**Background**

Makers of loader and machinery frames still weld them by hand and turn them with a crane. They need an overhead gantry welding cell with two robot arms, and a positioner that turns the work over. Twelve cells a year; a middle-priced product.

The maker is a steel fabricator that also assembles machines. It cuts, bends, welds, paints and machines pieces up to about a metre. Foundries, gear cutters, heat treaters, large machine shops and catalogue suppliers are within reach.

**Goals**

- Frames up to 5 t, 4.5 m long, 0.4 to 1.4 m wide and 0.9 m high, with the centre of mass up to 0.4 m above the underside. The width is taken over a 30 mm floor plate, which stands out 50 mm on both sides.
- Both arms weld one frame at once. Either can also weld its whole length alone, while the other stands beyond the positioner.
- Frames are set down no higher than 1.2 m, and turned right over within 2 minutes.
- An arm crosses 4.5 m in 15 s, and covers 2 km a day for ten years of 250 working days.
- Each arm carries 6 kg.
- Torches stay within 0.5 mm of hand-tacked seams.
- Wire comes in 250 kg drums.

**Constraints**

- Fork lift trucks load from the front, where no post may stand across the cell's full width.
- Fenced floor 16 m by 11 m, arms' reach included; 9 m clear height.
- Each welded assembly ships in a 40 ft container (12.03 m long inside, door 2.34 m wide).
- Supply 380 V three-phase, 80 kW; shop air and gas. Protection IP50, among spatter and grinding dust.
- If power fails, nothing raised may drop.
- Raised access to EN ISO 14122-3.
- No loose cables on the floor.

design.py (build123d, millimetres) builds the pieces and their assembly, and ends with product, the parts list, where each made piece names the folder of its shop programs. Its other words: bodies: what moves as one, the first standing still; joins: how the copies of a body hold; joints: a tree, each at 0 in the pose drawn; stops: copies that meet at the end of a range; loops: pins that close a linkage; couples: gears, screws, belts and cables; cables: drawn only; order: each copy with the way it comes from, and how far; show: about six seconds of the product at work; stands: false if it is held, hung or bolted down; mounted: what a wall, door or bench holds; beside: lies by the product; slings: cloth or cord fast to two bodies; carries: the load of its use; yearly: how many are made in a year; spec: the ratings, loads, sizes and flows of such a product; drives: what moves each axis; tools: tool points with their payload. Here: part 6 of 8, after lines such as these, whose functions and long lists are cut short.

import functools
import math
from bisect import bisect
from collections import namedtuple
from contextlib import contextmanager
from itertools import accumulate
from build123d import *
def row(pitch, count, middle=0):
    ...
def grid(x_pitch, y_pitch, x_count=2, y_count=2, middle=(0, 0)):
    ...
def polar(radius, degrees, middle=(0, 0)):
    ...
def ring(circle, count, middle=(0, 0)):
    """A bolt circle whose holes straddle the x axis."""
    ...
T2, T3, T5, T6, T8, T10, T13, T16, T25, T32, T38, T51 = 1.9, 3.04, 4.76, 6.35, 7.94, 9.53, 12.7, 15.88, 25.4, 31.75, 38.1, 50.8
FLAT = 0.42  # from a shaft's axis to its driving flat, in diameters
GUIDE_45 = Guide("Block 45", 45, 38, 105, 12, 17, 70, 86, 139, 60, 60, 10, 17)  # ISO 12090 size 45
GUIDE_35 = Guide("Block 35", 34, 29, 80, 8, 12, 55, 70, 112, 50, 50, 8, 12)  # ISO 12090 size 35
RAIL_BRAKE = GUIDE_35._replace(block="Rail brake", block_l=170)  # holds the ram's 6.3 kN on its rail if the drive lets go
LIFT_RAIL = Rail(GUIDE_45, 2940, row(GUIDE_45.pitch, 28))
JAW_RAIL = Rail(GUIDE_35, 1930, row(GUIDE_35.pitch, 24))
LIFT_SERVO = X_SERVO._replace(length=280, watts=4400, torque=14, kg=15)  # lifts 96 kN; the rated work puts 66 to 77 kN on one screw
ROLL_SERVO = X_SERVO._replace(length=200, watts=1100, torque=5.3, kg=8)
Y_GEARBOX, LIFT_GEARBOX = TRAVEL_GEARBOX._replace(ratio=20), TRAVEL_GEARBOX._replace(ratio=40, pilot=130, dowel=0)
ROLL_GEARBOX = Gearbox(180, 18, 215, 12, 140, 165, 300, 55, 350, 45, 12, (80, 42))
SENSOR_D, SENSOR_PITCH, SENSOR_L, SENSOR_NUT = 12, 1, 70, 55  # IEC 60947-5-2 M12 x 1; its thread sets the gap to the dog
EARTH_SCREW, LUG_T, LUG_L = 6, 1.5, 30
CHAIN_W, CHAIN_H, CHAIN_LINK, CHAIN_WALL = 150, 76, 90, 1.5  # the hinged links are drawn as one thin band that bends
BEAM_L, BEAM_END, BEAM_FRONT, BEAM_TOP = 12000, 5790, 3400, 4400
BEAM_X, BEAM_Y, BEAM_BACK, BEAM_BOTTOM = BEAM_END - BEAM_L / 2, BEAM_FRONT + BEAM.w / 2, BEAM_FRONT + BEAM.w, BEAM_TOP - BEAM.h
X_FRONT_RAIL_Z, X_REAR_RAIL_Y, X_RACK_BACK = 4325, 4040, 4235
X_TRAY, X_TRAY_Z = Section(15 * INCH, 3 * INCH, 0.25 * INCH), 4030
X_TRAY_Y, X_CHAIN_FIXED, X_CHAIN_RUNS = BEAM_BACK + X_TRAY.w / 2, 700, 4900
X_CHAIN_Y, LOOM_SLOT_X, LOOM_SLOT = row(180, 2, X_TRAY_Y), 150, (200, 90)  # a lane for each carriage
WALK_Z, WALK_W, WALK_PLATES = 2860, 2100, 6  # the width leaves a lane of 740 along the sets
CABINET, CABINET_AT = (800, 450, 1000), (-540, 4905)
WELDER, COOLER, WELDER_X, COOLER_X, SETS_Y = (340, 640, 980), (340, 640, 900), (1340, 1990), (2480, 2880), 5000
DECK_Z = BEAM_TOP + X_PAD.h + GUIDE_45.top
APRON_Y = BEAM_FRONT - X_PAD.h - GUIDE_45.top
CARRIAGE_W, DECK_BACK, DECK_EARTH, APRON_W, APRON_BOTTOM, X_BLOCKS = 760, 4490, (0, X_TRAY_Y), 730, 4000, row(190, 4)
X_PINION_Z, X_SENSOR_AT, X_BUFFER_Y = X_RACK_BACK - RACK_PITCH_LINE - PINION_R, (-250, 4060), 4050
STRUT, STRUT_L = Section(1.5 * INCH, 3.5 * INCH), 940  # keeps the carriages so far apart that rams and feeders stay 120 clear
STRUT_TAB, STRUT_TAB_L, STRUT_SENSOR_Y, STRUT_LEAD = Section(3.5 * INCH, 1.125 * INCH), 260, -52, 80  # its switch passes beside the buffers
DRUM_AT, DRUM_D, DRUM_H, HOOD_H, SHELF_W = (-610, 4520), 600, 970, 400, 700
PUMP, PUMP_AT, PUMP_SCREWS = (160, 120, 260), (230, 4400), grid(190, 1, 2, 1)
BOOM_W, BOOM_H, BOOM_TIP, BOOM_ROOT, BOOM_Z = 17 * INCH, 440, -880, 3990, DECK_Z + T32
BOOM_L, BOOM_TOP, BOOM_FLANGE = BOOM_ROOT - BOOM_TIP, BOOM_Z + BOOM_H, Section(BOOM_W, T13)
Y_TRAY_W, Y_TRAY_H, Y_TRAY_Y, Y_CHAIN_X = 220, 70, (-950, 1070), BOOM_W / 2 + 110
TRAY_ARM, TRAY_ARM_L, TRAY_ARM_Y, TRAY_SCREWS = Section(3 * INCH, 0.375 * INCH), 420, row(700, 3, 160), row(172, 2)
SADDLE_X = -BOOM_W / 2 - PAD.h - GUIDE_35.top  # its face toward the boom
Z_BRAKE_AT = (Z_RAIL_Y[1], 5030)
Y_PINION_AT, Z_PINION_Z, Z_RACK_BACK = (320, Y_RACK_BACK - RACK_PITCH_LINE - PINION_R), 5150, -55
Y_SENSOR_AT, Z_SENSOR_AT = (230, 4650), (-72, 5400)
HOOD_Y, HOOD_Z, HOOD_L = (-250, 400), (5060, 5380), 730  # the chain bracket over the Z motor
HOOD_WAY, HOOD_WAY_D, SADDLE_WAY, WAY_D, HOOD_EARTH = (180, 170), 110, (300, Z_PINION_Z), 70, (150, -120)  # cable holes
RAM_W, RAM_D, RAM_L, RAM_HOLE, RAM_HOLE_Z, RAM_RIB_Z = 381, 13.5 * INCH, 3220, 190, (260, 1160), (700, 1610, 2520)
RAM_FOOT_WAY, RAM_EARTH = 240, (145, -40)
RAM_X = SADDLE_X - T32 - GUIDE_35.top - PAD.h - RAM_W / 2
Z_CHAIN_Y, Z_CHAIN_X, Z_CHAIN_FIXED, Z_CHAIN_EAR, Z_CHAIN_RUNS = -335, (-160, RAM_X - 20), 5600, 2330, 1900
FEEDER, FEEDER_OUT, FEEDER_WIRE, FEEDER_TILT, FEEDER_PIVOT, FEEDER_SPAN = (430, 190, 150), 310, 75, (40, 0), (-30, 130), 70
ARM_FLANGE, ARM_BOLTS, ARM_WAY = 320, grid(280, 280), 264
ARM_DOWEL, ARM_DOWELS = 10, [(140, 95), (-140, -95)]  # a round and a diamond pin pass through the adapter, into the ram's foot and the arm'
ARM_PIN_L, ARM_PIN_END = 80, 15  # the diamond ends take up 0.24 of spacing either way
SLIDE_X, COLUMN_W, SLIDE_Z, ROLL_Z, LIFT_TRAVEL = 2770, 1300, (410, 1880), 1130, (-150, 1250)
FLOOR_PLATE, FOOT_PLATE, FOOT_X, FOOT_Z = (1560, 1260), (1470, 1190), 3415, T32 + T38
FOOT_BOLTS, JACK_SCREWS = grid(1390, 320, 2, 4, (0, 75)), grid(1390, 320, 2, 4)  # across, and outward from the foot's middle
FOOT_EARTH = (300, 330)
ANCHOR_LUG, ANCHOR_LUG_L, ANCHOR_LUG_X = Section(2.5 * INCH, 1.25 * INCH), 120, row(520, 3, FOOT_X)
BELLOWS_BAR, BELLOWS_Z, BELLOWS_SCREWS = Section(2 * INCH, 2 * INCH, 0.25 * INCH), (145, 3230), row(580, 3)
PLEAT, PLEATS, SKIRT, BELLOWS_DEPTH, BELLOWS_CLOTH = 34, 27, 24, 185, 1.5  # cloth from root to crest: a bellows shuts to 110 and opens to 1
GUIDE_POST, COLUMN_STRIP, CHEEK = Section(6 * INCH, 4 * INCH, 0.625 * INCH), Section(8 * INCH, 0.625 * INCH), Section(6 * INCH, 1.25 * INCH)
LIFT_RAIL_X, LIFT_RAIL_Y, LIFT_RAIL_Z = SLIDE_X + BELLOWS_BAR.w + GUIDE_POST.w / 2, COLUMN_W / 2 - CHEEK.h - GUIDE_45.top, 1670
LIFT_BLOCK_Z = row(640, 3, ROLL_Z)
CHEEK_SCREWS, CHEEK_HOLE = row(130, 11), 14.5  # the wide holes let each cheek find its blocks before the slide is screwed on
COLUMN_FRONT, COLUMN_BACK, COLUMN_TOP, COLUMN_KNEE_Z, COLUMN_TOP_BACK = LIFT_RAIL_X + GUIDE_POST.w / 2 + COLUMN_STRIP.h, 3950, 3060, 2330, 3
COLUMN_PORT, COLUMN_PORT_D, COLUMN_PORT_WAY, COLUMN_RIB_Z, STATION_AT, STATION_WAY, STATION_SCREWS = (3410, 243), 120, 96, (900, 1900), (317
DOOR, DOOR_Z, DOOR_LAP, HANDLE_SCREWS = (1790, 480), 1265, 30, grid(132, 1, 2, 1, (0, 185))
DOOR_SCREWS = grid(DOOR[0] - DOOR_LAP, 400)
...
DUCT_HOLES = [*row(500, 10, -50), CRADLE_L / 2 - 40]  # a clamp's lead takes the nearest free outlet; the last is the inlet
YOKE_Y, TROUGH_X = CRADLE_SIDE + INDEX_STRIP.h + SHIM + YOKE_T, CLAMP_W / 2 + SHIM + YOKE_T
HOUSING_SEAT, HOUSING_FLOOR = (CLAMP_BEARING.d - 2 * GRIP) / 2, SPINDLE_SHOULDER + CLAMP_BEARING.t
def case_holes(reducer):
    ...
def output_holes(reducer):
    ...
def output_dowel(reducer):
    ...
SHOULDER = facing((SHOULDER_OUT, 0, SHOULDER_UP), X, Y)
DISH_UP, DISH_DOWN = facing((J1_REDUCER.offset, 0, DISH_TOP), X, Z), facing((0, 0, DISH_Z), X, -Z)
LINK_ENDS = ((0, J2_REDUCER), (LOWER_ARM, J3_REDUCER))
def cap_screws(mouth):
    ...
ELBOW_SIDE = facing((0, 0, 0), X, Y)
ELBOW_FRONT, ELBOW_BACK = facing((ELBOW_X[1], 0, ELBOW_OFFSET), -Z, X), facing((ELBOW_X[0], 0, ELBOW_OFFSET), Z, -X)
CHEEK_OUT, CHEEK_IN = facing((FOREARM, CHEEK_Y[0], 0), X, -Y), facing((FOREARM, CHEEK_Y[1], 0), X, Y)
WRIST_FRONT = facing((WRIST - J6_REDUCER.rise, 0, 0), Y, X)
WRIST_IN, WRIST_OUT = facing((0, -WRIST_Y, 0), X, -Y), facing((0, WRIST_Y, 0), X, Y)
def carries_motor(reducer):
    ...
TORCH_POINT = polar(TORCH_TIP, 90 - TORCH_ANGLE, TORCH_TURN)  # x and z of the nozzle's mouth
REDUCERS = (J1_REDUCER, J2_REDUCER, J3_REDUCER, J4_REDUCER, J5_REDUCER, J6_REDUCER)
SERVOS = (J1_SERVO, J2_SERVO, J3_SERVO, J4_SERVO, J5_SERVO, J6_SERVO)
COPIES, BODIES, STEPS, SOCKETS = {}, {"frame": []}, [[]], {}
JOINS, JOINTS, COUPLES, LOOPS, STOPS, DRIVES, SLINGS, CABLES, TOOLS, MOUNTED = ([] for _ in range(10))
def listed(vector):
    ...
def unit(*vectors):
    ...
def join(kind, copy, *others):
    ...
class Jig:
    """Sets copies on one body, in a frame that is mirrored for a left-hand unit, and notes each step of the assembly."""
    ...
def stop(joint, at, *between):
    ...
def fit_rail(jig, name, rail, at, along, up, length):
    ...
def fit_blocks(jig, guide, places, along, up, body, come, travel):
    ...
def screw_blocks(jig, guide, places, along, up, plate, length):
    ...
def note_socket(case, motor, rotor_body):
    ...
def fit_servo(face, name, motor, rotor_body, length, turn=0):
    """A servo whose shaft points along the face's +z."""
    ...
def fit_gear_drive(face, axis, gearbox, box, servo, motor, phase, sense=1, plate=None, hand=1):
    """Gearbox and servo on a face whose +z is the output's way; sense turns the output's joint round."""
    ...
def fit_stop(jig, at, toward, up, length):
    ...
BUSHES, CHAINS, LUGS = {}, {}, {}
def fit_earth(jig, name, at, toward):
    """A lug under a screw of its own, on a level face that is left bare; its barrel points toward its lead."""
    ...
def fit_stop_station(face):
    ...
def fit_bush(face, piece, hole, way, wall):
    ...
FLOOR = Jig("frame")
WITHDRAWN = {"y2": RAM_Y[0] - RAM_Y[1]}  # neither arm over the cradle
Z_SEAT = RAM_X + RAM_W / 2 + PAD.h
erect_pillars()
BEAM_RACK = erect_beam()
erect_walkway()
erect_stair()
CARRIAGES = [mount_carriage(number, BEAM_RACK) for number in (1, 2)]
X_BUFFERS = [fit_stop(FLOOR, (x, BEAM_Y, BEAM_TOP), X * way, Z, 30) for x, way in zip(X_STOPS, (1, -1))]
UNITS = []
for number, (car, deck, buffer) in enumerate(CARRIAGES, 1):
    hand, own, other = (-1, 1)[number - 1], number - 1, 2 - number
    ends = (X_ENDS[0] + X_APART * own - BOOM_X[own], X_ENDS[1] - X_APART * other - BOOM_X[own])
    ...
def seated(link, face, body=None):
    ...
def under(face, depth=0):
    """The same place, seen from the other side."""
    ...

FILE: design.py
def fit_reducer(seat, number, axis, output_body, length, output_seat):
    """Reducer, with its motor if it carries one, into a seat whose +z is the output's way."""
    reducer, name, rotor_body = REDUCERS[number - 1], f"J{number} reducer", f"{axis} {'input' if number == 5 else 'rotor'}"
    motor, parts = reducer.motor, None

    def unit_parts():
        return seat.step([seat.place(name), output_seat.place(name + " output", body=output_body), seat.place(name + " input", (reducer.offset, 0, 0), body=rotor_body)], Z, 100)

    if carries_motor(reducer):
        with seat.aside(f"{axis} drive", Z, reducer.depth + 1.1 * motor.length + 30):
            _, output, hub = unit_parts()
            parts = fit_servo(seat.shifted((0, 0, -reducer.depth)), f"J{number} servo", motor, rotor_body, {8: 20, 6: 16, 5: 16, 3: 10}[motor.screw])
    else:
        _, output, hub = unit_parts()
    seat.screws(reducer.screw, length, case_holes(reducer), reducer.lip)
    seat.joint(rotor_body, "hinge", rotor_body, (reducer.offset, 0, 0), Z)
    COUPLES.append({"follows": rotor_body, "drive": axis, "ratio": -reducer.ratio, "between": [hub, output], "unit": True})
    return parts


def dowel_link(seat, reducer, link):
    """Into the bare link, from the side of the reducer that seat belongs to, so that no bearing takes the press."""
    pin = 2 * math.floor(1.5 * reducer.dowel)
    under(seat, -reducer.rise).dowels(reducer.dowel, pin, output_dowel(reducer), pin / 2, link)


def fit_cap(face, name, size, length, screws):
    copy = face.put(name, (0, 0, T3 / 2), travel=100)
    face.screws(size, length, screws, T3)
    return copy


def fit_pulley(seat, name, shaft):
    wheel = seat.put(name, travel=30)
    seat.put("Set screw", (FLAT * shaft + SET_SCREW[1], 0, 0), X, 20, x=Y, z=X)
    return wheel


def hang_arm(unit_number, ram):
    pose, side = ARM_POSE[unit_number - 1], ("left", "right")[unit_number - 1]
    axes = [f"{side} j{number}" for number in range(1, 7)]
    base = Jig(ram.body, ram.point((0, 0, -T51)), (X, -Y, -Z))
    turret = base.swung(-Z, pose[0], f"{side} turret")
    lower = turret.shifted((SHOULDER_OUT, 0, SHOULDER_UP)).swung(Y, pose[1], f"{side} lower arm")
    elbow = lower.shifted((0, 0, LOWER_ARM)).swung(Y, pose[2], f"{side} elbow")
    forearm = elbow.shifted((0, 0, ELBOW_OFFSET)).swung(X, pose[3], f"{side} forearm")
    wrist = forearm.shifted((FOREARM, 0, 0)).swung(Y, pose[4], f"{side} wrist")
    tool = wrist.shifted((WRIST, 0, 0)).swung(X, pose[5], f"{side} tool").facing((0, 0, 0), x=Z, z=X)
    motors = {}
    with base.aside(f"{side} arm", Z, 300):
        turret.put("Turret")
        fit_reducer(seated(turret, DISH_DOWN), 1, axes[0], base.body, 40, seated(base, DISH_DOWN))
        motors[1] = fit_servo(under(seated(turret, DISH_UP)), "J1 servo", J1_SERVO, f"{axes[0]} rotor", 25, -90)
        with base.aside(f"{side} base with dowel", -Z, 300):
            dowel_link(seated(base, DISH_DOWN), J1_REDUCER, base.put("Arm base"))
        under(base).screws(12, 35, output_holes(J1_REDUCER), -BASE_FLOOR)
        inlet = base.shifted((0, 0, 1))
        with inlet.aside(f"{side} inlet", -Z, 100):
            fit_bush(under(inlet.shifted((*LEAD_WAY_AT, 0))), inlet.put("Inlet plate", (0, 0, T5 / 2)), LEAD_WAY, 11, T5)
            board = under(inlet.shifted((*BOARD_AT, 0)))  # on the ram's side: its cell is changed through the ram's lowest hole
            board.step([board.place("Board spacer", (x, y, 0)) for x, y in BOARD_SCREWS], Z, 20)
            board.put("Encoder battery board", (0, 0, STANDOFF_H), travel=50)
            board.screws(3, 16, BOARD_SCREWS, STANDOFF_H + BOARD_T)
            socket = under(inlet.shifted((*SOCKET_AT, 0)))
            socket.put("Arm socket", travel=50)
            socket.screws(4, 10, grid(52, 52), 4)
        under(inlet).screws(5, 16, INLET_SCREWS)
        shoulder = SHOULDER.offset(SHOULDER_SEAT)
        hubs = [lower.facing(at, x=X, z=Y) for at in ((0, SHOULDER_SEAT, 0), (0, ELBOW_SEAT, LOWER_ARM))]
        motors[2] = fit_reducer(seated(turret, shoulder), 2, axes[1], lower.body, 35, hubs[0])
        with lower.aside(f"{side} lower arm with dowels", Y, 300):
            link = lower.put("Lower arm")
            for hub, (_, reducer) in zip(hubs, LINK_ENDS):
                dowel_link(hub, reducer, link)
        with elbow.aside(f"{side} upper arm", -Y, 300):
            elbow.put("Elbow")
            motors[3] = fit_reducer(seated(elbow, ELBOW_SIDE.offset(ELBOW_SEAT)), 3, axes[2], lower.body, 25, hubs[1])
            roll = forearm.facing((ELBOW_X[1], 0, 0), x=Y, z=X)
            motors[4] = fit_reducer(seated(elbow, ELBOW_FRONT), 4, axes[3], forearm.body, 20, roll)
            fit_bush(seated(elbow, ELBOW_BACK.offset(T3)), fit_cap(seated(elbow, ELBOW_BACK), "Elbow back cover", 5, 10, ELBOW_SCREWS), ELBOW_WAY, 22, T3)
            with roll.aside(f"{side} roll flange with dowel", Z, 100):
                flange = roll.put("Roll flange", (0, 0, J4_REDUCER.rise))
                dowel_link(roll, J4_REDUCER, flange)
            join("glue", roll.put("J4 cable tube", (0, 0, ROOT_X + ROOT_RISE - ELBOW_X[1]), travel=J4_TUBE[1] + 20), flange)
            roll.screws(6, 30, output_holes(J4_REDUCER), ROOT_X + ROOT_RISE - ELBOW_X[1])
            forearm.put("Forearm", come=X, travel=100)
            roll.screws(6, 25, ROOT_SCREWS, ROOT_X + ROOT_FLANGE - ELBOW_X[1], singly=True)
            pitch = wrist.facing((0, CHEEK_Y[1], 0), x=X, z=Y)
            fit_reducer(seated(forearm, CHEEK_IN), 5, axes[4], wrist.body, 16, pitch)
            cheek, rotor_body, belt_level = seated(forearm, CHEEK_OUT), f"{axes[4]} rotor", CHEEK_Y[0] - BELT_Y
            window = cheek.shifted((-BELT_SPAN, 0, 0))
            with window.aside(f"{side} wrist motor", Z, 150):
                window.put("Wrist motor plate", (0, 0, T5 / 2))
                window.put("Wrist coupling", (0, MOTOR_PLATE_WAY_AT, T5), travel=30)
                motors[5] = fit_servo(window, "J5 servo", J5_SERVO, rotor_body, 10)
                small = fit_pulley(window.shifted((0, 0, belt_level), rotor_body), "Motor pulley", J5_SERVO.shaft)
            window.screws(4, 12, MOTOR_PLATE_SCREWS, T5)
            large = fit_pulley(cheek.shifted((0, 0, belt_level), f"{axes[4]} input"), "Wrist pulley", J5_SHAFT)
            belt = cheek.place("Wrist belt", (0, 0, belt_level))
            STEPS[-1].append({"put": [belt], "in_place": "wound"})  # it is laid on slack, with the motor plate pushed in
            window.joint(rotor_body, "hinge", rotor_body, (0, 0, 0), -Z)
            COUPLES.append({"follows": rotor_body, "drive": f"{axes[4]} input", "between": [small, large], "belt": belt})
            with wrist.aside(f"{side} wrist with dowel", Y, 120):
                housing = wrist.put("Wrist")
                dowel_link(pitch, J5_REDUCER, housing)
            join("glue", seated(wrist, WRIST_OUT).put("J5 cable tube", (0, 0, WRIST_FLOOR - WRIST_Y), travel=160), housing)
            seated(wrist, WRIST_OUT).screws(4, 16, output_holes(J5_REDUCER), WRIST_FLOOR - WRIST_Y, travel=100)
            motors[6] = fit_reducer(seated(wrist, WRIST_FRONT), 6, axes[5], tool.body, 16, tool.shifted((0, 0, -J6_REDUCER.rise)))  # its lead is drawn through the tube as it goes in
            fit_cap(seated(wrist, WRIST_OUT), "Wrist cap", 3, 8, WRIST_SCREWS)
            cheek.put("Belt cover", travel=100)
            cheek.screws(4, 20, BELT_COVER_SCREWS, 12)
            with tool.aside(f"{side} torch plate", Z, 100):
                plate = tool.put("Torch plate", (0, 0, T8 / 2))
                tool.pin_pair((TOOL_PILOT, J6_REDUCER.dowel), TOOL_PIN_L, [(0, 0), *output_dowel(J6_REDUCER)], TOOL_PIN_L - TOOL_PIN_DEPTH + 1, plate)
                tool.put("Seam camera", (0, 0, T8), travel=50)
                under(tool).screws(4, 16, [(x, -y) for x, y in CAMERA_SCREWS])
            tool.screws(J6_REDUCER.out_screw, 16, output_holes(J6_REDUCER), T8)
            tool.put("Crash mount", (0, 0, T8), travel=100)
            tool.screws(5, 12, TOOL_SCREWS, T8 + 6)
            torch = tool.shifted((0, 0, T8 + CRASH_MOUNT_H))
            TOOLS.append({"on": torch.put("Torch", travel=60), "at": listed(torch.point((TORCH_POINT[0], 0, TORCH_POINT[1]))), "payload_kg": 6})
        for (z, reducer), mouth, name, length in zip(LINK_ENDS, LINK_MOUTHS, ("Shoulder cap", "Elbow cap"), (30, 25)):
            face = lower.facing((0, LINK_Y[2], z), x=X, z=Y)
            face.screws(reducer.out_screw, length, output_holes(reducer), LINK_Y[1] - LINK_Y[2], travel=120)
            fit_cap(face, name, 5, 12, cap_screws(mouth))
        adapter = base.put("Arm adapter", (0, 0, -T51 / 2), -Z)
        under(base, T51 / 2).pin_pair((ARM_DOWEL, ARM_DOWEL), ARM_PIN_L, [(x, -y) for x, y in ARM_DOWELS], ARM_PIN_L / 2, adapter)
    base.screws(16, 100, ARM_BOLTS, BASE_FLANGE, singly=True)
    links = (base, turret, lower, elbow, forearm, wrist, tool)
    for k, (axis, way) in enumerate(zip(axes, (Z, Y, Y, X, Y, Z))):
        child, zero = links[k + 1], (0, *pose[1:])[k]
        at = ((0, 0, BASE_TOP), (0, LINK_Y[0], 0), (0, LINK_Y[0], 0), (ROOT_X, 0, 0), (0, 0, 0), (0, 0, 0))[k]
        Jig(links[k].body, child.origin, child.axes).joint(axis, "hinge", child.body, at, way, [end - zero for end in ARM_RANGE[k]])
        ratio = REDUCERS[k].ratio * (PULLEY_TEETH[1] / PULLEY_TEETH[0] if k == 4 else 1)
        torque = round(SERVOS[k].torque * ratio * (0.85 if k < 3 else 0.68), 1)
        DRIVES.append({"joint": axis, "by": motors[k + 1], "rated": torque, "peak": min(round(2.2 * torque, 1), REDUCERS[k].peak), "speed": ARM_SPEED[k], "brake": SERVOS[k].brake})
    return links


ARMS = [hang_arm(number, parts[3]) for number, parts in enumerate(UNITS, 1)]


def weld_column(site, label, side_names):
    foot = site.put("Column foot", (FOOT_X, 0, T32 + T38 / 2), y=X, z=Z)
    fit_earth(site, f"{label} column", (FOOT_X + FOOT_EARTH[1], FOOT_EARTH[0], FOOT_Z), -X)
    sides = [site.put(name, (0, side * (COLUMN_W - T16) / 2, 0), weld=[foot], x=Z, y=X) for side, name in zip((-1, 1), side_names)]
    site.put("Port ledge", (COLUMN_PORT[0], (COLUMN_W + PORT_LEDGE.w) / 2, FLOOR_TRAY_H + PORT_HOOD_RISE - PORT_LEDGE.h / 2), Y, 50, sides[1:])
    back = site.put("Column back", (COLUMN_BACK - T10 / 2, 0, 0), X, weld=sides + [foot], x=Z, z=X)
    for z in COLUMN_RIB_Z:
        site.put("Column rib", (0, 0, z), -X, 1100, sides + [back], y=X, z=Z)
    along = COLUMN_SLOPE.normalized()
    out = Vector(along.Z, 0, -along.X)
    site.put("Column shoulder", Vector(COLUMN_BACK, 0, COLUMN_KNEE_Z) + COLUMN_SLOPE / 2 - out * T10 / 2, out, weld=sides, y=along, z=out)
    posts = []
    for side, wall in zip((-1, 1), sides):
        with site.aside(f"{label} strip {1 + (side > 0)}", -X, 300):
            strip = site.put("Column strip", (COLUMN_FRONT - COLUMN_STRIP.h / 2, side * (COLUMN_W - COLUMN_STRIP.w) / 2, (COLUMN_WALL_TOP + FOOT_Z) / 2), weld=[wall, foot], x=Z, z=X)
            for z in LIFT_SENSOR_Z * (side > 0):
                seat = site.facing((COLUMN_FRONT + SWITCH_TAB.h, LIFT_SENSOR_Y, z), x=Y, z=X)
                seat.put("Switch tab", (SWITCH_TAB_L / 2 - SWITCH_TAB_END, 0, -SWITCH_TAB.h / 2), travel=50, weld=[strip])
                seat.put("Limit switch", (0, 0, -SENSOR_NUT), travel=70)
        posts.append(site.put("Guide post", (LIFT_RAIL_X, side * (LIFT_RAIL_Y - GUIDE_POST.h / 2), GUIDE_POST_Z), -X, weld=[strip, foot], x=Z, z=Y * side))
    top = site.put("Column top", (0, 0, COLUMN_TOP - T51 / 2), weld=sides)
    for z in (BELLOWS_Z[0] + BELLOWS_BAR.h / 2, BELLOWS_Z[1] - BELLOWS_BAR.h / 2):
        site.put("Bellows bar", (SLIDE_X + BELLOWS_BAR.w / 2, 0, z), -X, weld=posts, y=X, z=Z)
    for side, wall in zip((-1, 1), sides):
        fit_bush(site.facing((COLUMN_PORT[0], side * COLUMN_W / 2, COLUMN_PORT[1]), x=X, z=Y * side), wall, COLUMN_PORT_D, COLUMN_PORT_WAY, T16)
    fit_bush(site.facing((LIFT_CABLE_X, 0, COLUMN_TOP)), top, WAY_D, WAY_D - 10, T32)
    if label == "left":
        fit_bush(site.facing((STATION_AT[0], T16 - COLUMN_W / 2, STATION_AT[1]), x=X, z=Y), sides[0], STATION_WAY, 8, T13)

def hang_lift_screw(site, slide, axis):
    """The screw hangs by its lock nut on a thrust bearing, drawn against a taper roller bearing, under its gearbox."""
    head, turning = site.facing((SCREW_X, 0, COLUMN_TOP + THRUST_LIP), x=X, z=Z), f"{axis} output"
    with head.aside(f"{axis} bearings", Z, 200):
        housing = head.put("Thrust housing")
        cones = []
        for kind, depth, way in zip(("Thrust", "Taper"), TAPER_SEATS, (Z, -Z)):
            seat = head.facing((0, 0, -depth), x=X, z=way)
            cup, cone = seat.step([seat.place(kind + " cup"), seat.place(kind + " cone", body=turning)], Z, 120)
            join("press", cup, housing)
            cones.append(cone)
        join("press", head.put("Shaft seal", (0, 0, -THRUST_L), -Z, 30), housing)
    head.screws(10, 55, THRUST_SCREWS)
    screw, nut = head.place("Lift screw", body=turning), slide.place("Lift nut", (SCREW_X, 0, FORK_Z))
    STEPS[-1].append({"put": [screw, nut], "path": [listed(-150 * Z), listed(site.way(-700 * X))]})
    join("press", screw, *cones)
    head.put("Lock nut", (0, 0, LOCK_NUT_Z), travel=80, body=turning)
    slide.put("Lubricator", (SCREW_X + NUT_FLANGE[0] / 2, 0, FORK_Z - NUT_FLANGE[1] / 2), X, 30, x=Y, z=X)
    _, motor = fit_gear_drive(under(head), axis, "Lift gearbox", LIFT_GEARBOX, "Lift servo", LIFT_SERVO, 0)
    COUPLES.append({"follows": turning, "drive": axis, "ratio": 360 / SCREW_LEAD, "between": [screw, nut], "unit": True})
    force = round(LIFT_SERVO.torque * LIFT_GEARBOX.ratio * 0.94 * math.tau * SCREW_EFFICIENCY / SCREW_LEAD * 1000, -2)
    DRIVES.append({"joint": axis, "by": motor, "rated": force, "peak": 1.5 * force, "speed": 10.8, "brake": True})


def erect_column(hand):
    site, label, axis = FLOOR.shifted(hand=hand), ("left", "right")[hand > 0], ("left lift", "lift")[hand > 0]
    slide = site.shifted(body=f"{label} slide")
    with site.aside(f"{label} floor plate", Z, 100):
        plate = site.put("Column floor plate", (FOOT_X, 0, T32 / 2), y=X, z=Z)
        for x in ANCHOR_LUG_X:
            for side in (-1, 1):
                MOUNTED.append(site.put("Anchor lug", (x, side * (FLOOR_PLATE[0] + ANCHOR_LUG.w) / 2, T32 / 2), weld=[plate]))
    MOUNTED.append(plate)
    seats = [([(LIFT_RAIL_X, side * LIFT_RAIL_Y, z) for z in LIFT_BLOCK_Z], Y * side) for side in (-1, 1)]
    with site.aside(f"{label} column", -Y, 1800):
        weld_column(site, label, ("Column side" if hand > 0 else "Column station side", "Column side"))
        site.step([site.place("Eye bolt", (x, y, COLUMN_TOP)) for x, y in EYE_BOLTS], Z, 50)
        sensor = site.facing((HEIGHT_SENSOR_AT[0], HEIGHT_SENSOR_AT[1] * hand, COLUMN_TOP - T51), x=X, z=-Z)
        sensor.put("Height sensor", travel=50)
        sensor.screws(4, 12, HEIGHT_SENSOR_SCREWS, 4)
        for (places, up), side in zip(seats, (-1, 1)):
            fit_rail(site, "Lift rail", LIFT_RAIL, (LIFT_RAIL_X, side * LIFT_RAIL_Y, LIFT_RAIL_Z), Z, up, 35)
            fit_blocks(site, GUIDE_45, places, Z, up, slide.body, Z, BELLOWS_Z[1] - SLIDE_Z[0] + 100)
            buffers = [fit_stop(site, (LIFT_RAIL_X, side * (LIFT_RAIL_Y - GUIDE_POST.h), z), Z * way, -up, 30) for z, way in zip(LIFT_STOPS, (1, -1))]
    foot = site.facing((FOOT_X, 0, 0), y=X, z=Z)
    foot.screws(16, 55, JACK_SCREWS, T32 + 55, True)
    foot.screws(24, 65, FOOT_BOLTS, FOOT_Z, True)
    hang_lift_screw(site, slide, axis)
    for places, up in seats:
        slide.put("Slide cheek", Vector(CHEEK_X, 0, sum(SLIDE_Z) / 2) + up * (COLUMN_W - CHEEK.h) / 2, up, 100, x=Z, y=X)
        screw_blocks(slide, GUIDE_45, places, Z, up, CHEEK.h, 45)
    toward_pinion = Vector(0, ROLL_PINION_AT[0], ROLL_PINION_AT[1] - ROLL_Z).normalized()
    face, upright = slide.facing((SLIDE_X, 0, ROLL_Z), x=toward_pinion, z=-X), slide.facing((SLIDE_X, 0, ROLL_Z), x=Y, z=-X)
    with slide.aside(slide.body, -X, 800):
        plate = slide.put("Lift slide", (SLIDE_X + T32 / 2, 0, 0), x=Y, y=Z)
        fork = slide.put("Nut fork", (SCREW_X, 0, FORK_Z + T38 / 2), X, weld=[plate])
        for side in (-1, 1):
            for z, way in ((FORK_Z + T38, Z), (FORK_Z, -Z)):
                slide.put("Fork gusset", (SLIDE_X + T32, side * (FORK_W / 2 - T16), z), way, weld=[plate, fork], x=X, y=way)
        seat = slide.facing((SLIDE_X, *ROLL_PINION_AT), x=-toward_pinion, z=-X)
        seat.swung(Z, -90 - GUARD_GAP / 2).put("Pinion guard", travel=100, weld=[plate])
        gear = face.step([face.place("Slewing inner ring"), face.place("Slewing outer ring", body="cradle")], Z, 100)[1]
        under(face).screws(20, RING_BOLT_L, RING_BOLTS[0], T32)
        case, _ = upright.step([upright.place("Slip ring"), upright.place("Slip ring rotor", body="cradle")], -Z, 150)
        for at in SLIP_RING_SCREWS[0]:
            join("press", under(upright).put("Rubber mount", (*at, T32 + 10), travel=20), case)
        under(upright).screws(8, 25, SLIP_RING_SCREWS[0], T32 + 12)
        pinion, motor = fit_gear_drive(seat.shifted((0, 0, -T32)), f"{label} roll", "Roll gearbox", ROLL_GEARBOX, "Roll servo", ROLL_SERVO, 180 / ROLL_PINION_TEETH, hand, plate, hand)
        COUPLES.append({"follows": f"{label} roll output", "drive": "roll", "ratio": RING_TEETH / ROLL_PINION_TEETH, "between": [pinion, gear]})
    slide.facing((SLIDE_X, 0, sum(SLIDE_Z) / 2), x=Z, z=-X).screws(12, 60, [(z, y) for y in row(COLUMN_W - CHEEK.h, 2) for z in CHEEK_SCREWS])
    slide.shifted((SCREW_X, 0, 0)).screws(12, 60, NUT_SCREWS, FORK_Z + T38)
    site.joint(axis, "slide", slide.body, (LIFT_RAIL_X, 0, ROLL_Z), Z, LIFT_TRAVEL, after=WITHDRAWN)
    for end, buffer in zip(LIFT_TRAVEL, buffers):
        stop(axis, end, fork, buffer)
    close_column(site, slide, label)
    return slide, motor


def close_column(site, slide, label):
    head = site.shifted((SCREW_X, 0, COLUMN_TOP))
    with head.aside(f"{label} drive housing", Z, DOME_H + 50):
        flange = head.put("Housing flange", (0, 0, T5 / 2))
        head.put("Housing lid", (0, 0, DOME_H - T3 / 2), weld=[head.put("Drive housing", (0, 0, T5), weld=[flange], y=X, z=Z)])
    head.screws(8, 20, DOME_SCREWS, T5, singly=True)
    roof = site.facing((0, 0, BELLOWS_Z[1]), y=X, z=Z)
    roof.put("Column roof", (0, 0, T3 / 2), travel=500)
    roof.screws(6, 10, [(x + 40, SLIDE_X + BELLOWS_BAR.w / 2) for x in BELLOWS_SCREWS], T3)
    for name, (low, high), holders in zip(("Lower bellows", "Upper bellows"), BELLOWS_ENDS, ((site, slide), (slide, site))):
        SLINGS.append([holders[0].put(name, (SLIDE_X, 0, low), -X, 250), site.body, slide.body])  # it folds, and never comes taut
        for holder, z in zip(holders, (low + SKIRT / 2, high - SKIRT / 2)):
            holder.facing((SLIDE_X, 0, z), x=Y, z=-X).screws(6, 8, [(y, 0) for y in BELLOWS_SCREWS], BELLOWS_CLOTH)
    for side in (-1, 1):
        door = site.facing((COLUMN_BACK, side * (DOOR[1] / 2 + 2), DOOR_Z), y=-Y * side, z=X)
        with door.aside(f"{label} door {1 + (side > 0)}", Z, 100):
            door.put("Column door", (0, 0, T3 / 2))
            door.put("Door handle", (0, 0, T3), travel=50)
            under(door).screws(6, 12, [(x, -y) for x, y in HANDLE_SCREWS])
        door.screws(6, 12, DOOR_SCREWS, T3)
    hood = site.facing((LOOP_HOOD_AT[0], LOOP_HOOD_AT[1] * site.axes[0].X, COLUMN_TOP), y=X, z=Z)
    if label == "right":
        with hood.aside("loop hood", Z, 100):
            shell = hood.put("Loop hood")
            for end in (-1, 1):
                hood.put("Loop hood end", (end * (LOOP_HOOD[0] - T3) / 2, 0, 0), X * end, 50, [shell], x=Y, y=Z)
    else:
        hood.put("Blanking plate", (0, 0, T3 / 2))
        fit_stop_station(site.facing((STATION_AT[0], -COLUMN_W / 2, STATION_AT[1]), y=Z, z=-Y))
    hood.screws(6, 16, LOOP_HOOD_SCREWS, T3)


def hang_cradle(slides):
    cradle = Jig("cradle")
    with cradle.aside("cradle", -Y, 1800):
        beams = []
        for side in (-1, 1):
            members = [cradle.put("Cross member", (x, 0, CRADLE_BEAM_Z), weld=beams, x=Y, z=Z) for x in row(CRADLE_L / 5, 4) if beams]
            beams.append(cradle.put("Cradle beam", (0, side * CRADLE_BEAM_Y, CRADLE_BEAM_Z), Y * side, weld=members))
            cradle.put("Cradle way", (0, side * CRADLE_BEAM_Y, DECK_TOP - WAY.h / 2), weld=beams[-1:])
            for x in CRADLE_EYE_X:
                cradle.put("Cradle eye", (-side * x, side * (CRADLE_BEAM_Y + 50), CRADLE_BEAM_Z - CRADLE_BEAM.h / 2), -Z, weld=beams[-1:], x=X, y=Z)
            cradle.put("Index strip", (0, side * (CRADLE_SIDE + INDEX_STRIP.h / 2), INDEX_Z), Y * side, weld=beams[-1:], x=X, z=Y * side)
        duct = cradle.put("Cable duct", (0, -CRADLE_SIDE - DUCT.h / 2, DUCT_Z), -Y, weld=beams[:1], x=X, z=-Y)
        for x in DUCT_HOLES:
            fit_bush(cradle.facing((x, -CRADLE_SIDE - DUCT.h, DUCT_Z), x=X, z=-Y), duct, DUCT_WAY, 23, DUCT.wall)
        ends = [cradle.shifted(hand=hand) for hand in (-1, 1)]
        for end, label in zip(ends, ("left", "right")):
            face = end.facing((END_PLATE_X - FLOAT_GAP, 0, END_BOX_Z), x=Y, z=X)
            with end.aside(f"{label} end box", X, 300):
                box = end.put("Cradle end box", (END_BOX_X, 0, END_BOX_Z), x=Y, z=X)
                for y in DRIVE_PIN_Y:
                    face.put("Drive pin", (y, 0, 0), weld=[box])
                for side in (-1, 1):
                    end.put("End box cap", (END_BOX_X, side * (END_PLATE_W + T10) / 2, END_BOX_Z), Y * side, weld=[box], x=Z, z=Y)
                    end.put("End gusset", (END_BOX_X, side * CRADLE_BEAM_Y, END_BOX_Z - END_BOX.w / 2), -Z, weld=[box], x=X, y=Z)
            join("weld", box, *beams)
        for end, label in zip(ends, ("left", "right")):
            face = end.facing((END_PLATE_X, 0, END_BOX_Z), x=Y, z=X)
            face.step([face.place("Float washer", (*at, -FLOAT_GAP)) for at in END_BOX_BOLTS], Z, 30)
            with end.aside(f"{label} end plate", X, 100):
                plate = end.put("Cradle end plate", (END_PLATE_X + T38 / 2, 0, 0), x=Y, y=Z)
                for y in DRIVE_PIN_Y:
                    join("glue", face.put("Drive bush", (y, 0, 0), -Z, 50), plate)  # with retaining compound
                fit_bush(end.facing((END_PLATE_X, 0, ROLL_Z), x=Y, z=-X), plate, SLIP_RING_WAY, 52, T25)
            face.screws(16, 65, END_BOX_BOLTS, T38, True)  # drawn in by 3 while the cradle is hung between the rings, then let back until they just nip the washers
    for end in ends:
        face = end.facing((END_PLATE_X, 0, ROLL_Z), x=Y, z=-X)
        face.screws(20, RING_BOLT_L, RING_BOLTS[1])
        face.screws(8, 50, SLIP_RING_SCREWS[1])
    slides[1].joint("roll", "hinge", "cradle", (SLIDE_X, 0, ROLL_Z), X, (-360, 360), after=WITHDRAWN | {"lift": LIFT_TRAVEL[1]})
    LOOPS.append({"between": [slides[0].body, "cradle"], "at": [-SLIDE_X, 0, ROLL_Z], "axis": [1, 0, 0]})
    return cradle


def weld_clamp_body(clamp):
    rib = clamp.put("Clamp rib", x=X, y=Z)
    sides = [clamp.put("Clamp side", (side * (CLAMP_W - T16) / 2, 0, 0), X * side, weld=[rib], x=Y, y=Z) for side in (-1, 1)]
    stops = []
    for name, way in (("Clamp drive end", -1), ("Clamp idle end", 1)):
        end = clamp.put(name, (0, way * (CLAMP_END - T25 / 2), 0), Y * way, weld=sides, x=X, y=Z)
        stops.append(clamp.put("Jaw stop", (0, way * (CLAMP_INSIDE - (JAW_BACK - RISER_AT) / 2), JAW_STOP_Z), weld=[end], x=Y, z=Z))
    for side, wall in zip((-1, 1), sides):
        clamp.put("Clamp top", (side * (CLAMP_W - CLAMP_TOP.w) / 2, 0, CLAMP_Z[1] - CLAMP_TOP.h / 2), weld=[wall], y=X * side, z=Z)
    return stops


def fit_spindle_bellows(seat, name, ears, other_body):
    bellows = seat.place(name)
    STEPS[-1].append({"put": [bellows], "in_place": "opened"})  # it is zipped shut round the spindle
    SLINGS.append([bellows, seat.body, other_body])  # it folds, and never comes taut
    seat.screws(6, 10, ears, 2, travel=60)


def fit_claw(jaw, flange_top):
    """The claw shares the jaw's screws; its own two are run down on the work."""
    top = jaw.shifted((0, -GRIPPER_H - JAW.w / 2, JAW.h / 2 + T25))
    top.put("Claw", (0, 0, -T25 / 2), travel=100)
    jaw.screws(16, 110, JAW_SCREWS, JAW.h / 2 + T25, travel=170)
    top.screws(16, 50, CLAW_SCREWS, flange_top + 50 - top.origin.Z)


def mount_clamp(number, cradle):
    """One spindle with a right-hand and a left-hand thread closes both jaws about the cradle's middle."""
    clamp, name, pose = cradle.shifted((CLAMP_X[number - 1], 0, 0)), f"clamp {number}", JAW_POSE[number - 1]
    axis, turning, driving = clamp.facing((0, 0, SPINDLE_Z), x=X, z=-Y), f"{name} spindle", f"{name} motor"
    carriers = [clamp.facing((0, way * pose, 0), y=Y * way, z=Z, body=f"{name} {label} jaw") for way, label in ((-1, "front"), (1, "rear"))]
    seats = [carrier.facing((0, RISER_AT, SPINDLE_Z), y=Z, z=Y) for carrier in carriers]
    with clamp.aside(name, Z, YOKE_H + 40):
        jaw_stops = weld_clamp_body(clamp)
        spindle, *nuts = clamp.step([axis.place("Clamp spindle", body=turning)] + [seat.place("Clamp nut") for seat in seats], -Y, 2200)
        for face, label in ((axis.shifted((0, 0, CLAMP_END)), "front"), (under(axis, CLAMP_END), "rear")):
            with face.aside(f"{name} {label} bearing", Z, 240):
                housing, seat = face.put("Spindle housing"), under(face, -HOUSING_FLOOR)
                cup, cone = seat.step([seat.place("Clamp bearing cup"), seat.place("Clamp bearing cone", body=turning)], Z, 50)
            join("press", cup, housing)
            join("press", spindle, cone)
            face.screws(10, 45, HOUSING_BOLTS, HOUSING_H)
        face = clamp.facing((0, -CLAMP_INSIDE, CLAMP_SERVO_Z), x=X, z=-Y)
        phase = 180 / GEAR_TEETH
        motor = face.step([face.place("Clamp servo"), face.swung(Z, phase).place("Clamp servo shaft", body=driving)], -Z, CLAMP_SERVO.reach + 30)
        note_socket(face, CLAMP_SERVO, driving)
        under(face).screws(CLAMP_SERVO.screw, 25, ring(CLAMP_SERVO.circle, 4), CLAMP_SERVO.lip)
        gears = [axis.put("Clamp gear", (0, 0, CLAMP_END + GEAR_OUT), travel=200, body=turning), face.swung(Z, phase).put("Clamp gear", (0, 0, T25 + GEAR_OUT), travel=60, body=driving)]
        axis.put("Gear nut", (0, 0, CLAMP_END + GEAR_OUT + GEAR_W), travel=160, body=turning)
        face.put("Gear nut", (0, 0, T25 + GEAR_OUT + GEAR_W), travel=30, body=driving)
        for x in row(2 * JAW_RAIL_X, 2):
            fit_rail(clamp, "Jaw rail", JAW_RAIL, (x, 0, CLAMP_Z[1]), Y, Z, 35)
        rest = clamp.put("Work rest", (0, 0, CLAMP_Z[1] + REST.h / 2), travel=100)
        under(clamp).screws(12, 45, REST_SCREWS, CLAMP_TOP.h - CLAMP_Z[1])
        bars = [clamp.put("Rest bar", (x, 0, CLAMP_Z[1] + REST_BAR.h / 2), travel=100, x=Y, z=Z) for x in row(2 * REST_BAR_X, 2)]
        under(clamp).screws(12, 45, [(x, y) for x in row(2 * REST_BAR_X, 2) for y in REST_BAR_SCREWS], CLAMP_TOP.h - CLAMP_Z[1])
        for carrier, seat, jaw_stop, joint in zip(carriers, seats, jaw_stops, (name, f"{name} rear")):
            places, level = [(*at, CLAMP_Z[1]) for at in JAW_BLOCKS], CLAMP_Z[1] + GUIDE_35.top
            fit_blocks(carrier, GUIDE_35, places, Y, Z, carrier.body, Y, CLAMP_END - pose + JAW_PLATE[1] - JAW_BACK)
            with carrier.aside(carrier.body, Z, 250):
                plate = carrier.put("Jaw plate", (0, 0, level + T25 / 2))
                riser = seat.put("Jaw riser", (0, 0, -T32 / 2), -Y, weld=[plate])
            screw_blocks(carrier, GUIDE_35, places, Y, Z, T25, 35)
            seat.screws(6, 25, JAW_NUT_SCREWS, JAW_NUT_FLANGE[1], travel=110)
            jaw = carrier.shifted((0, GRIPPER_H + JAW.w / 2, level + T25 + JAW.h / 2))
            for kind, ears, y, way in (("Outer", OUTER_EARS, CLAMP_INSIDE, -Y), ("Inner", INNER_EARS, T10 / 2, Y)):
                fit_spindle_bellows(carrier.facing((0, y - pose, SPINDLE_Z), x=X, z=way, body="cradle"), f"{kind} bellows {2 * pose}", ears, carrier.body)
            carrier.put("Eye bolt", (*JAW_EYE_AT, level + T25), travel=50)
            jaw.put("Jaw", travel=100)
            JAWS.append(jaw)
            grippers = jaw.step([jaw.place("Gripper", (x, -JAW.w / 2, 0), x=X, z=-Y) for x in GRIPPERS], -Y, 20)
            travel = (0 if pose == WORK_W / 2 + WORK_FLANGE else REST.w / 2 + JAW_PLATE[1] - JAW_BACK - pose, CLAMP_INSIDE - JAW_BACK - pose)
            Jig("cradle", carrier.origin, carrier.axes).joint(joint, "slide", carrier.body, (0, sum(JAW_BLOCKS_AT) / 2, level), Y, travel)
            stop(joint, travel[0], *((plate, rest) if travel[0] else (grippers[1], "Workpiece-1")))
            stop(joint, travel[1], riser, jaw_stop)
        cover = clamp.facing((0, -CLAMP_END, 0), x=X, y=Z)
        cover.put("Gear cover", travel=250)
        under(cover, T25).screws(8, 40, [(x, -y) for x, y in COVER_SCREWS])
        with clamp.aside(f"{name} yoke", -Z, 300):
            yoke = clamp.put("Clamp yoke", (0, 0, DECK_TOP + YOKE_T), x=X, z=-Z)
            clamp.put("Clamp trough", (0, 0, DECK_TOP + YOKE_T), weld=[yoke], x=Y, z=Z)
        for side in (-1, 1):
            clamp.put("Trough shim", (side * (CLAMP_W + SHIM) / 2, 0, SPINDLE_Z), travel=250, x=Y, y=Z)
            clamp.facing((side * TROUGH_X, 0, 0), y=Z, z=X * side).screws(16, 35, TROUGH_BOLTS, 0, True)
    for side in (-1, 1):
        clamp.put("Yoke shim", (0, side * (YOKE_Y - YOKE_T - SHIM / 2), INDEX_Z), -Z, 100, x=X, y=Z)
        clamp.facing((0, side * YOKE_Y, INDEX_Z), x=X, z=Y * side).screws(16, 45, [(x, 0) for x in YOKE_BOLTS], 0, True)
    axis.joint(turning, "hinge", turning, (0, 0, 0), Z)
    face.joint(driving, "hinge", driving, (0, 0, 0), Z)
    COUPLES.extend([{"follows": turning, "drive": name, "ratio": -360 / SPINDLE_LEAD, "between": [spindle, nuts[0]], "unit": True},
                    {"follows": f"{name} rear", "drive": turning, "ratio": -SPINDLE_LEAD / 360, "between": [nuts[1], spindle], "unit": True},
                    {"follows": driving, "drive": turning, "ratio": -1, "between": gears[::-1]}])
    force = round(CLAMP_SERVO.torque * CLAMP_RATIO * 0.9 * math.tau * 0.4 / SPINDLE_LEAD * 1000 / 2, -2)
    DRIVES.append({"joint": name, "by": motor, "rated": force, "peak": 1.2 * force, "speed": 8.7, "brake": True})
    return [rest, *bars]


def fit_duct_screws(jig, points, rise=0):
    jig.step([jig.place("Button head screw", (x, y, FLOOR_TRAY_H + T5 + rise)) for x, y in points], Z, 30)


def fit_duct_hood(seam, name, group):
    """Its cheeks straddle the tray's lugs."""
    with seam.aside(group, Z, 400):
        roof = seam.put(name + " roof")
        for side in (-1, 1):
            seam.put(name + " cheek", (0, side * (DUCT_LUG_PITCH + DUCT_LUG.w + SEAM_GAP + T3) / 2, 0), Y * side, 50, [roof], x=X, y=Z)
    fit_duct_screws(seam, seam_screws(SEAM_SCREW_AT))
    return roof


def lay_floor_duct():
    """The loom is led through the drop hood's bush and laid in the open trays; covers and hoods then shut it in."""
    cross, leg = FLOOR.shifted((0, FLOOR_DUCT_Y, 0)), (FLOOR_COVER_W + FLOOR_TRAY_PITCH) / 2
    tee, corner = (cross.facing((hand * COLUMN_PORT[0], 0, 0), y=-X * hand, z=Z) for hand in (-1, 1))
    cross_seams = row(CROSS_RUN, 2) + row(FLOOR_COVER_L, PLAIN_COVERS + 1)
    trays = [(tee, leg, [PORT_RUN]), (tee, -leg, [-DROP_RUN]), (corner, -leg, [-PORT_RUN])]
    trays += [(cross, middle, [x for x in cross_seams if abs(x - middle) < (FLOOR_TRAY_PITCH + SEAM_GAP) / 2]) for middle in row(FLOOR_TRAY_PITCH, CROSS_TRAYS)]
    for number, (run, middle, seams) in enumerate(trays, 1):
        with run.aside(f"floor tray {number}", Z, 100):
            tray = run.put("Floor tray", (middle, 0, 0))
            for x, y in seam_screws(*seams):
                run.put("Duct lug", (x, y, FLOOR_TRAY_H - DUCT_LUG.h / 2), unit(Y * y), 50, [tray])
        join("glue", run.put("Tray liner", (middle, 0, T3), travel=100), tray)
    for hand, label in zip((-1, 1), ("left", "right")):
        seam = cross.facing((hand * COLUMN_PORT[0], -PORT_RUN, 0), x=-Y, z=Z)
        fit_duct_hood(seam, "Port hood", f"{label} port hood")
        fit_duct_screws(seam, PORT_HOOD_SCREWS, PORT_HOOD_RISE)
    covers = [(tee, "Floor tee cover", TEE_COVER), (corner, "Floor corner cover", CORNER_COVER)]
    covers += [(cross.facing((hand * CROSS_RUN / 2, 0, 0), x=-X * hand, z=Z), "Floor branch cover", BRANCH_COVER) for hand in (-1, 1)]
    covers += [(cross.shifted((x, 0, 0)), "Floor cover", PLAIN_COVER) for x in row(FLOOR_COVER_L, PLAIN_COVERS)]
    for run, name, plan in covers:
        run.put(name, travel=100)
        fit_duct_screws(run, plan.screws)
    seam = tee.facing((-DROP_RUN, 0, 0), x=-X, z=Z)
    roof = fit_duct_hood(seam, "Drop hood", "drop hood")
    fit_bush(seam.shifted((DROP_BUSH_AT, 0, FLOOR_TRAY_H + T5 + DROP_HOOD_RISE)), roof, COLUMN_PORT_D, COLUMN_PORT_WAY, T16)


SLIDES, ROLL_MOTORS = zip(*(erect_column(hand) for hand in (-1, 1)))
DRIVES.append({"joint": "roll", "by": ROLL_MOTORS[1], "rated": 2 * ROLL_TORQUE, "peak": 3 * ROLL_TORQUE, "speed": 6, "brake": True})
CRADLE = hang_cradle(SLIDES)
JAWS = []
RESTS = [mount_clamp(number, CRADLE) for number in range(1, len(CLAMP_X) + 1)]
lay_floor_duct()
WORK = CRADLE.place("Workpiece", (0, 0, WORK_Z))
STEPS[-1].append({"put": [WORK], "path": [[0, 0, 100], [0, -1800, 0]]})
join("rests", WORK, *RESTS[0], *RESTS[1])  # the jaws and claws of these two clamps also hold it
for jaw in JAWS:
    fit_claw(jaw, WORK_Z + WORK_FLOOR)
for x in RETURN_CLAMP_X:
    join("clamp", CRADLE.put("Return clamp", (x, WORK_W / 2 + WORK_FLANGE, WORK_Z), Y, 100), WORK)
EXTINGUISHER = FLOOR.put("Fire extinguisher", (*EXTINGUISHER_AT, 0))


# ================================================================ cables
MAINS_D, PACKAGE_D, HOSE_D, RETURN_D, WORK_LEAD_D, TRUNK_D, CONDUIT_D, MOTOR_D, SIGNAL_D, LOOM_RADIUS = 34, 44, 28, 20, 27, 20, 22, 11, 5, 150
WELDER_MAINS_D, CLAMP_CABLE_D, ARM_CABLE_D, EARTH_D, FLUID_D, AIR_D = 20, 9, 8, 6, 12, 6
GREEN_YELLOW = "#9ab52a plastic"  # the earth leads in the looms have a black sheath over it
SWEEP = math.inf  # a bend as wide as its two runs allow
CABINET_TOP, LOOM_Z = FLOOR.shifted((*CABINET_AT, WALK_Z + CABINET[2])), X_TRAY_Z + 220


def runs_of(corners):
    return [b.at - a.at for a, b in zip(corners, corners[1:])]

def cable(diameter, corners, finish="black rubber"):
    """Straight runs with an arc at each corner; the cable flexes in the first arc on each new body."""
    runs = runs_of(corners)
    ways, room = [run.normalized() for run in runs], [run.length / 2 - 0.5 for run in runs]
    room[0], room[-1] = 2 * room[0], 2 * room[-1]
    through = [(corners[0].body, corners[0].at, ways[0])]
    for k, corner in enumerate(corners[1:-1]):
        before, after = ways[k:k + 2]
        half = math.radians(before.get_angle(after)) / 2
        reach = min((corner.radius or 4 * diameter) * math.tan(half), *room[k:k + 2])
        through.append((corners[k].body, corner.at - before * reach, before))
        if half > 0.5 and (corner.radius < SWEEP or corner.body == corners[k].body):
            through.append((corner.body, corner.at + unit(after, -before) * reach * math.tan(half / 2), unit(before, after)))
        through.append((corner.body, corner.at + after * reach, after))
    through.append((corners[-1].body, corners[-1].at, ways[-1]))
    CABLES.append({"d": diameter, "finish": finish, "through": [[body, listed(at), listed(way)] for body, at, way in through]})


def strand(loom, lay, square_to=X + 2 * Y + 3 * Z):
    """The way of one cable of a loom; lay is its place in the loom's cross-section, whose first axis starts square to the way given."""
    ways = [run.normalized() for run in runs_of(loom)]
    across = ways[0].cross(square_to).normalized()
    off, corners = across * lay[0] + ways[0].cross(across) * lay[1], []
    for corner, before, after in zip(loom, ways[:1] + ways, ways + ways[-1:]):
        mitre = unit(before, after)
        corners.append(corner._replace(at=corner.at + off - before * off.dot(mitre) / before.dot(mitre)))
        off -= mitre * 2 * off.dot(mitre)
    return corners


def to_socket(rotor_body, lead=60):
    return SOCKETS[rotor_body].via((0, 0, lead), (0, 0, 0))


def to_lug(name):
    return LUGS[name].via((LUG_L + 60, 0, 4), (LUG_L, 0, 4))


def through_chain(bend, first, second, r, body):
    return bend.via((r, 0, -r), radius=2 * r) + bend.shifted(body=body).via((r, 0, r), radius=2 * r)


def from_cabinet(x, y, rise=LOOM_Z - CABINET_TOP.origin.Z):
    return CABINET_TOP.via((x, y, 0), (x, y, rise))


def wire_gantry(number):
    # The ties that hold the looms to boom, saddle and ram, and the torch hose to the arm, are left off
    car, boom, saddle, ram, feeder, (x_chain, y_chain, z_chain) = UNITS[number - 1]
    hand, lane, r = (-1, 1)[number - 1], X_CHAIN_Y[number - 1], LOOM_RADIUS
    tray, deck = FLOOR.shifted((BEAM_X, lane, 0), hand=hand), car.shifted((0, lane, 0), hand=hand)
    over_boom, over_hood, hole_z = BOOM_TOP + CHAIN_H / 2, HOOD_Z[1] + CHAIN_H / 2, T25 + RAM_L - RAM_HOLE_Z[1]
    to_deck = tray.via((200, 450, LOOM_Z), (200, 0, LOOM_Z), (X_CHAIN_FIXED - 150, 0, X_TRAY_Z + X_TRAY.wall + CHAIN_H / 2), radius=r) + through_chain(*x_chain, car.body)
    to_deck += deck.via((-LOOM_SLOT_X - 30, 0, DECK_Z - CHAIN_H / 2), (-LOOM_SLOT_X - 30, 0, over_boom), radius=r)
    to_hood = to_deck + boom.via((150, BOOM_ROOT - 200, over_boom), (150, Y_TRAY_Y[1] + 500, over_boom), (Y_CHAIN_X, Y_TRAY_Y[1] + 150, over_boom + TRAY_ARM.h + T6), radius=r) + through_chain(*y_chain, saddle.body)
    to_hood += saddle.via((Y_CHAIN_X, 30, over_hood), radius=r)
    to_ram = to_hood + saddle.via((100, 60, over_hood + 20), (Z_CHAIN_X[0], 60, over_hood + 20), (Z_CHAIN_X[0], Z_CHAIN_Y, over_hood + 20), radius=r) + through_chain(*z_chain, ram.body)
    to_ram += ram.via((Z_CHAIN_X[1] - RAM_X, Z_CHAIN_Y, hole_z), (0, 0, hole_z), (0, 0, RAM_RIB_Z[0] - 100), radius=r)
    under_hood = lambda x: saddle.via(*((HOOD_WAY[0] + x, HOOD_WAY[1], z) for z in (over_hood + 110, Z_PINION_Z + 30)))
    past_boom = lambda z: deck.via((-LOOM_SLOT_X - 30, 0, BOOM_Z + z)) + boom.via((340, BOOM_ROOT + 30, BOOM_Z + z), (340, APRON_Y - 150, BOOM_Z + z), (250, APRON_Y - 160, BEAM_TOP - z))
    tail = SENSOR_L - SENSOR_NUT
    loads = [  # diameter, lay, the loom as far as it goes with it, its own end
        (MOTOR_D, (-2, 27), to_deck[:-1], past_boom(70) + to_socket(f"x{number} rotor", 100)),
        (SIGNAL_D, (-4, -25), to_deck[:-1], past_boom(55) + car.via((X_SENSOR_AT[0], APRON_Y - 170, X_FRONT_RAIL_Z)) * (hand > 0) + car.via(*((X_SENSOR_AT[0], APRON_Y - T32 - y, X_SENSOR_AT[1]) for y in (90, tail)))),
        (SIGNAL_D, (27, 14), to_deck[:-1], deck.via((-LOOM_SLOT_X - 30, 0, BOOM_Z + 80)) + car.via(*((PUMP_AT[0] - PUMP[0] / 2 - x, PUMP_AT[1], BOOM_Z + 50) for x in (60, 0)))),
        (MOTOR_D, (11, -18), to_hood, under_hood(0) + saddle.via((60, *SADDLE_WAY), (SADDLE_X - 400, *SADDLE_WAY)) + to_socket(f"y{number} rotor")),
        (MOTOR_D, (11, 18), to_hood, under_hood(20) + saddle.via((Y_CHAIN_X - 70, 70, Z_PINION_Z), (Y_CHAIN_X - 70, -130, Z_PINION_Z)) + to_socket(f"z{number} rotor")),
        (SIGNAL_D, (-10, -26), to_hood, under_hood(-20) + saddle.via(*((x, SADDLE_WAY[0] - 15, Z_PINION_Z - 10) for x in (60, SADDLE_X - 90)), *((SADDLE_X - T32 - x, *Y_SENSOR_AT) for x in (60, tail)))),
        (SIGNAL_D, (-16, -26), to_hood, saddle.via((100, 10, over_hood), *((SADDLE_X + x, *Z_SENSOR_AT) for x in (80, tail)))),
        (AIR_D, (3, -27), to_hood, under_hood(-35) + saddle.via(*((x, SADDLE_WAY[0] - 12, Z_PINION_Z + 14) for x in (60, Z_SEAT + 25)), *((Z_SEAT + 25, Z_BRAKE_AT[0] + RAIL_BRAKE.block_w / 2 + y, Z_BRAKE_AT[1]) for y in (60, 0)))),
        (EARTH_D, (26, -14), to_deck[:-1], deck.via((-LOOM_SLOT_X - 30, 0, BOOM_Z + 70)) + to_lug(car.body)),
        (EARTH_D, (21, -19), to_hood, to_lug(saddle.body)),
        (EARTH_D, (-15, 26), to_ram, ram.via((RAM_EARTH[0], 50, 300)) + to_lug(ram.body)),
        (TRUNK_D, (21, 0), to_ram, ARMS[number - 1][0].via((*SOCKET_AT, -300), (*SOCKET_AT, -39)))]
    if number == 1:
        sensor_top = DECK_Z + (T32 + STRUT.h) / 2 + STRUT_TAB.h + tail
        loads.append((SIGNAL_D, (21, 19), to_deck[:-1], deck.via((-LOOM_SLOT_X - 30, 0, BOOM_Z + 90)) + car.via((CARRIAGE_W / 2 + 60, X_BUFFER_Y, BOOM_Z + 45), *((STRUT_SENSOR_X - x, X_BUFFER_Y + STRUT_SENSOR_Y, sensor_top + z) for x, z in ((350, -25), (100, 50), (0, 50), (0, 0))))))
    for x, (diameter, lay, loom, end) in zip(row(28, len(loads), hand * 190), loads):
        cable(diameter, from_cabinet(x, 120) + strand(loom, lay) + end)
    lowest, wire, swing = T25 + RAM_HOLE_Z[0], T10 + FEEDER_WIRE, (-260, -90)[number - 1]
    source = FLOOR.via(*((WELDER_X[number - 1], SETS_Y, z) for z in (WALK_Z + WELDER[2], LOOM_Z + 70 * number)))
    cable(PACKAGE_D, source + strand(to_ram, (-12, 0)) + ram.via((-40, 0, lowest), (-40, -450, lowest), radius=r) + feeder.via((125, 0, 280), (125, 0, T10 + FEEDER[1] - 40), radius=r))
    hood = car.shifted((*DRUM_AT, BOOM_Z + DRUM_H + HOOD_H))
    droop = (hood.via((0, 0, 30), (0, 0, 230), (-420, -300, 150), (-420, -600, -1250), (150, -900, -1500), radius=SWEEP) + ram.via((750, 750, 1900), radius=SWEEP),
             hood.via((0, 0, 30), (0, 0, 330), (300, -420, 100), (300, -420, -750), (100, -1200, -1330), (0, -1800, -1750), radius=SWEEP) + ram.via((0, 1300, 400), radius=SWEEP))[number - 1]
    inside = ram.via((0, 550, RAM_L + 500), (60, 0, RAM_L + 500), radius=SWEEP) + ram.via((60, 0, lowest), (30, -420, lowest)) + feeder.via((swing, 0, wire + 165))
    cable(CONDUIT_D, droop + inside + feeder.via((swing, 0, wire), (FEEDER_OUT - FEEDER[0] / 2 - 30, 0, wire)), "dark grey rubber")


def wire_arm(number):
    base, turret, lower, elbow, forearm, wrist, tool = ARMS[number - 1]
    feeder, side = UNITS[number - 1][4], ("left", "right")[number - 1]
    to_turret = base.via((*SOCKET_AT, 21), (*SOCKET_AT, 60), (0, 0, 110)) + turret.via((0, 0, 310), radius=40)
    to_elbow = to_turret + turret.via((0, 20, 480), radius=SWEEP) + lower.via((-130, 45, 110), (-40, 70, 260), (-40, 70, 560), radius=SWEEP)
    inside = to_elbow + elbow.via((ELBOW_X[0] - 130, 30, 0), (ELBOW_X[0] - 90, 0, ELBOW_OFFSET), radius=SWEEP) + elbow.via((ELBOW_X[0] + 70, 0, ELBOW_OFFSET))
    in_forearm, window = inside + forearm.via((ROOT_X + 150, 0, 0)), FOREARM - BELT_SPAN
    to_coupling = forearm.via((window - 90, 0, 0), (window - 60, -15, MOTOR_PLATE_WAY_AT), (window, -25, MOTOR_PLATE_WAY_AT), (window, CHEEK_Y[0] - T5 + 20, MOTOR_PLATE_WAY_AT))
    over_belt = forearm.via((window, CHEEK_Y[0] - T5 - COUPLING_H, MOTOR_PLATE_WAY_AT), (window, WRIST_LEAD_Y - 1, MOTOR_PLATE_WAY_AT), (FOREARM, WRIST_LEAD_Y - 1, 0), radius=3 * WRIST_CABLE_D)
    cable(WRIST_CABLE_D, over_belt + to_socket(f"{side} j6 rotor")[1:])
    for diameter, lay, loom, end in (
            (ARM_CABLE_D, (-10, 4), to_turret, turret.via((-10, -70, 380)) + to_socket(f"{side} j1 rotor")),
            (ARM_CABLE_D, (0, 9), to_turret, turret.via((10, -100, 460)) + to_socket(f"{side} j2 rotor", 90)),
            (ARM_CABLE_D, (10, 4), to_elbow, elbow.via((-170, -60, -110)) + to_socket(f"{side} j3 rotor", 90)),
            (WRIST_CABLE_D, (0, -6), inside, elbow.via((-20, 0, ELBOW_OFFSET + 72)) + to_socket(f"{side} j4 rotor", 30)),
            (WRIST_CABLE_D, (-3.2, 0), in_forearm, to_socket(f"{side} j5 rotor")),
            (WRIST_CABLE_D, (3.2, 0), in_forearm, to_coupling)):
        cable(diameter, strand(loom, lay) + end)
    for k, (x, y) in enumerate(BOARD_PLUGS):  # backup pairs, to the encoders' pins of the socket
        pin, way, pad = polar(20, 70 + 15 * k, SOCKET_AT), polar(3.2, 60 * k, LEAD_WAY_AT), (BOARD_AT[0] + x + 1.25, BOARD_AT[1] + y)
        cable(2, base.via((*pin, 21), (*pin, 42 + 2 * k), (*way, 42 + 2 * k), (*way, -34 - 2 * k), (*pad, -34 - 2 * k), (*pad, -STANDOFF_H - BOARD_T - 1)), "red plastic")
    outlet, wire, torch = FEEDER_OUT + FEEDER[0] / 2, T10 + FEEDER_WIRE, tool.shifted((0, 0, T8 + CRASH_MOUNT_H))
    hose = feeder.via((outlet + 30, 0, wire), (outlet + 200, 0, wire), radius=SWEEP) + lower.via(((520, -330, 130), (700, 130, 130))[number - 1], (150, 190, 170), (130, 160, 640), radius=SWEEP)
    hose += forearm.via((170, 150, 170), (560, 0, 75), radius=SWEEP)
    cable(HOSE_D, hose + torch.via((170, 0, 35), (50, 0, 35), radius=SWEEP))
    for lay, end in (((17, 0), tool.via((90, 0, 30), (31, 0, 30))), ((16, 6), tool.via((90, CAMERA_AT[1], 40), (24, CAMERA_AT[1], 40)))):
        cable(SIGNAL_D, feeder.via(*((outlet + x, 0, wire + 30 + lay[1]) for x in (0, 50))) + strand(hose, lay)[1:] + end)
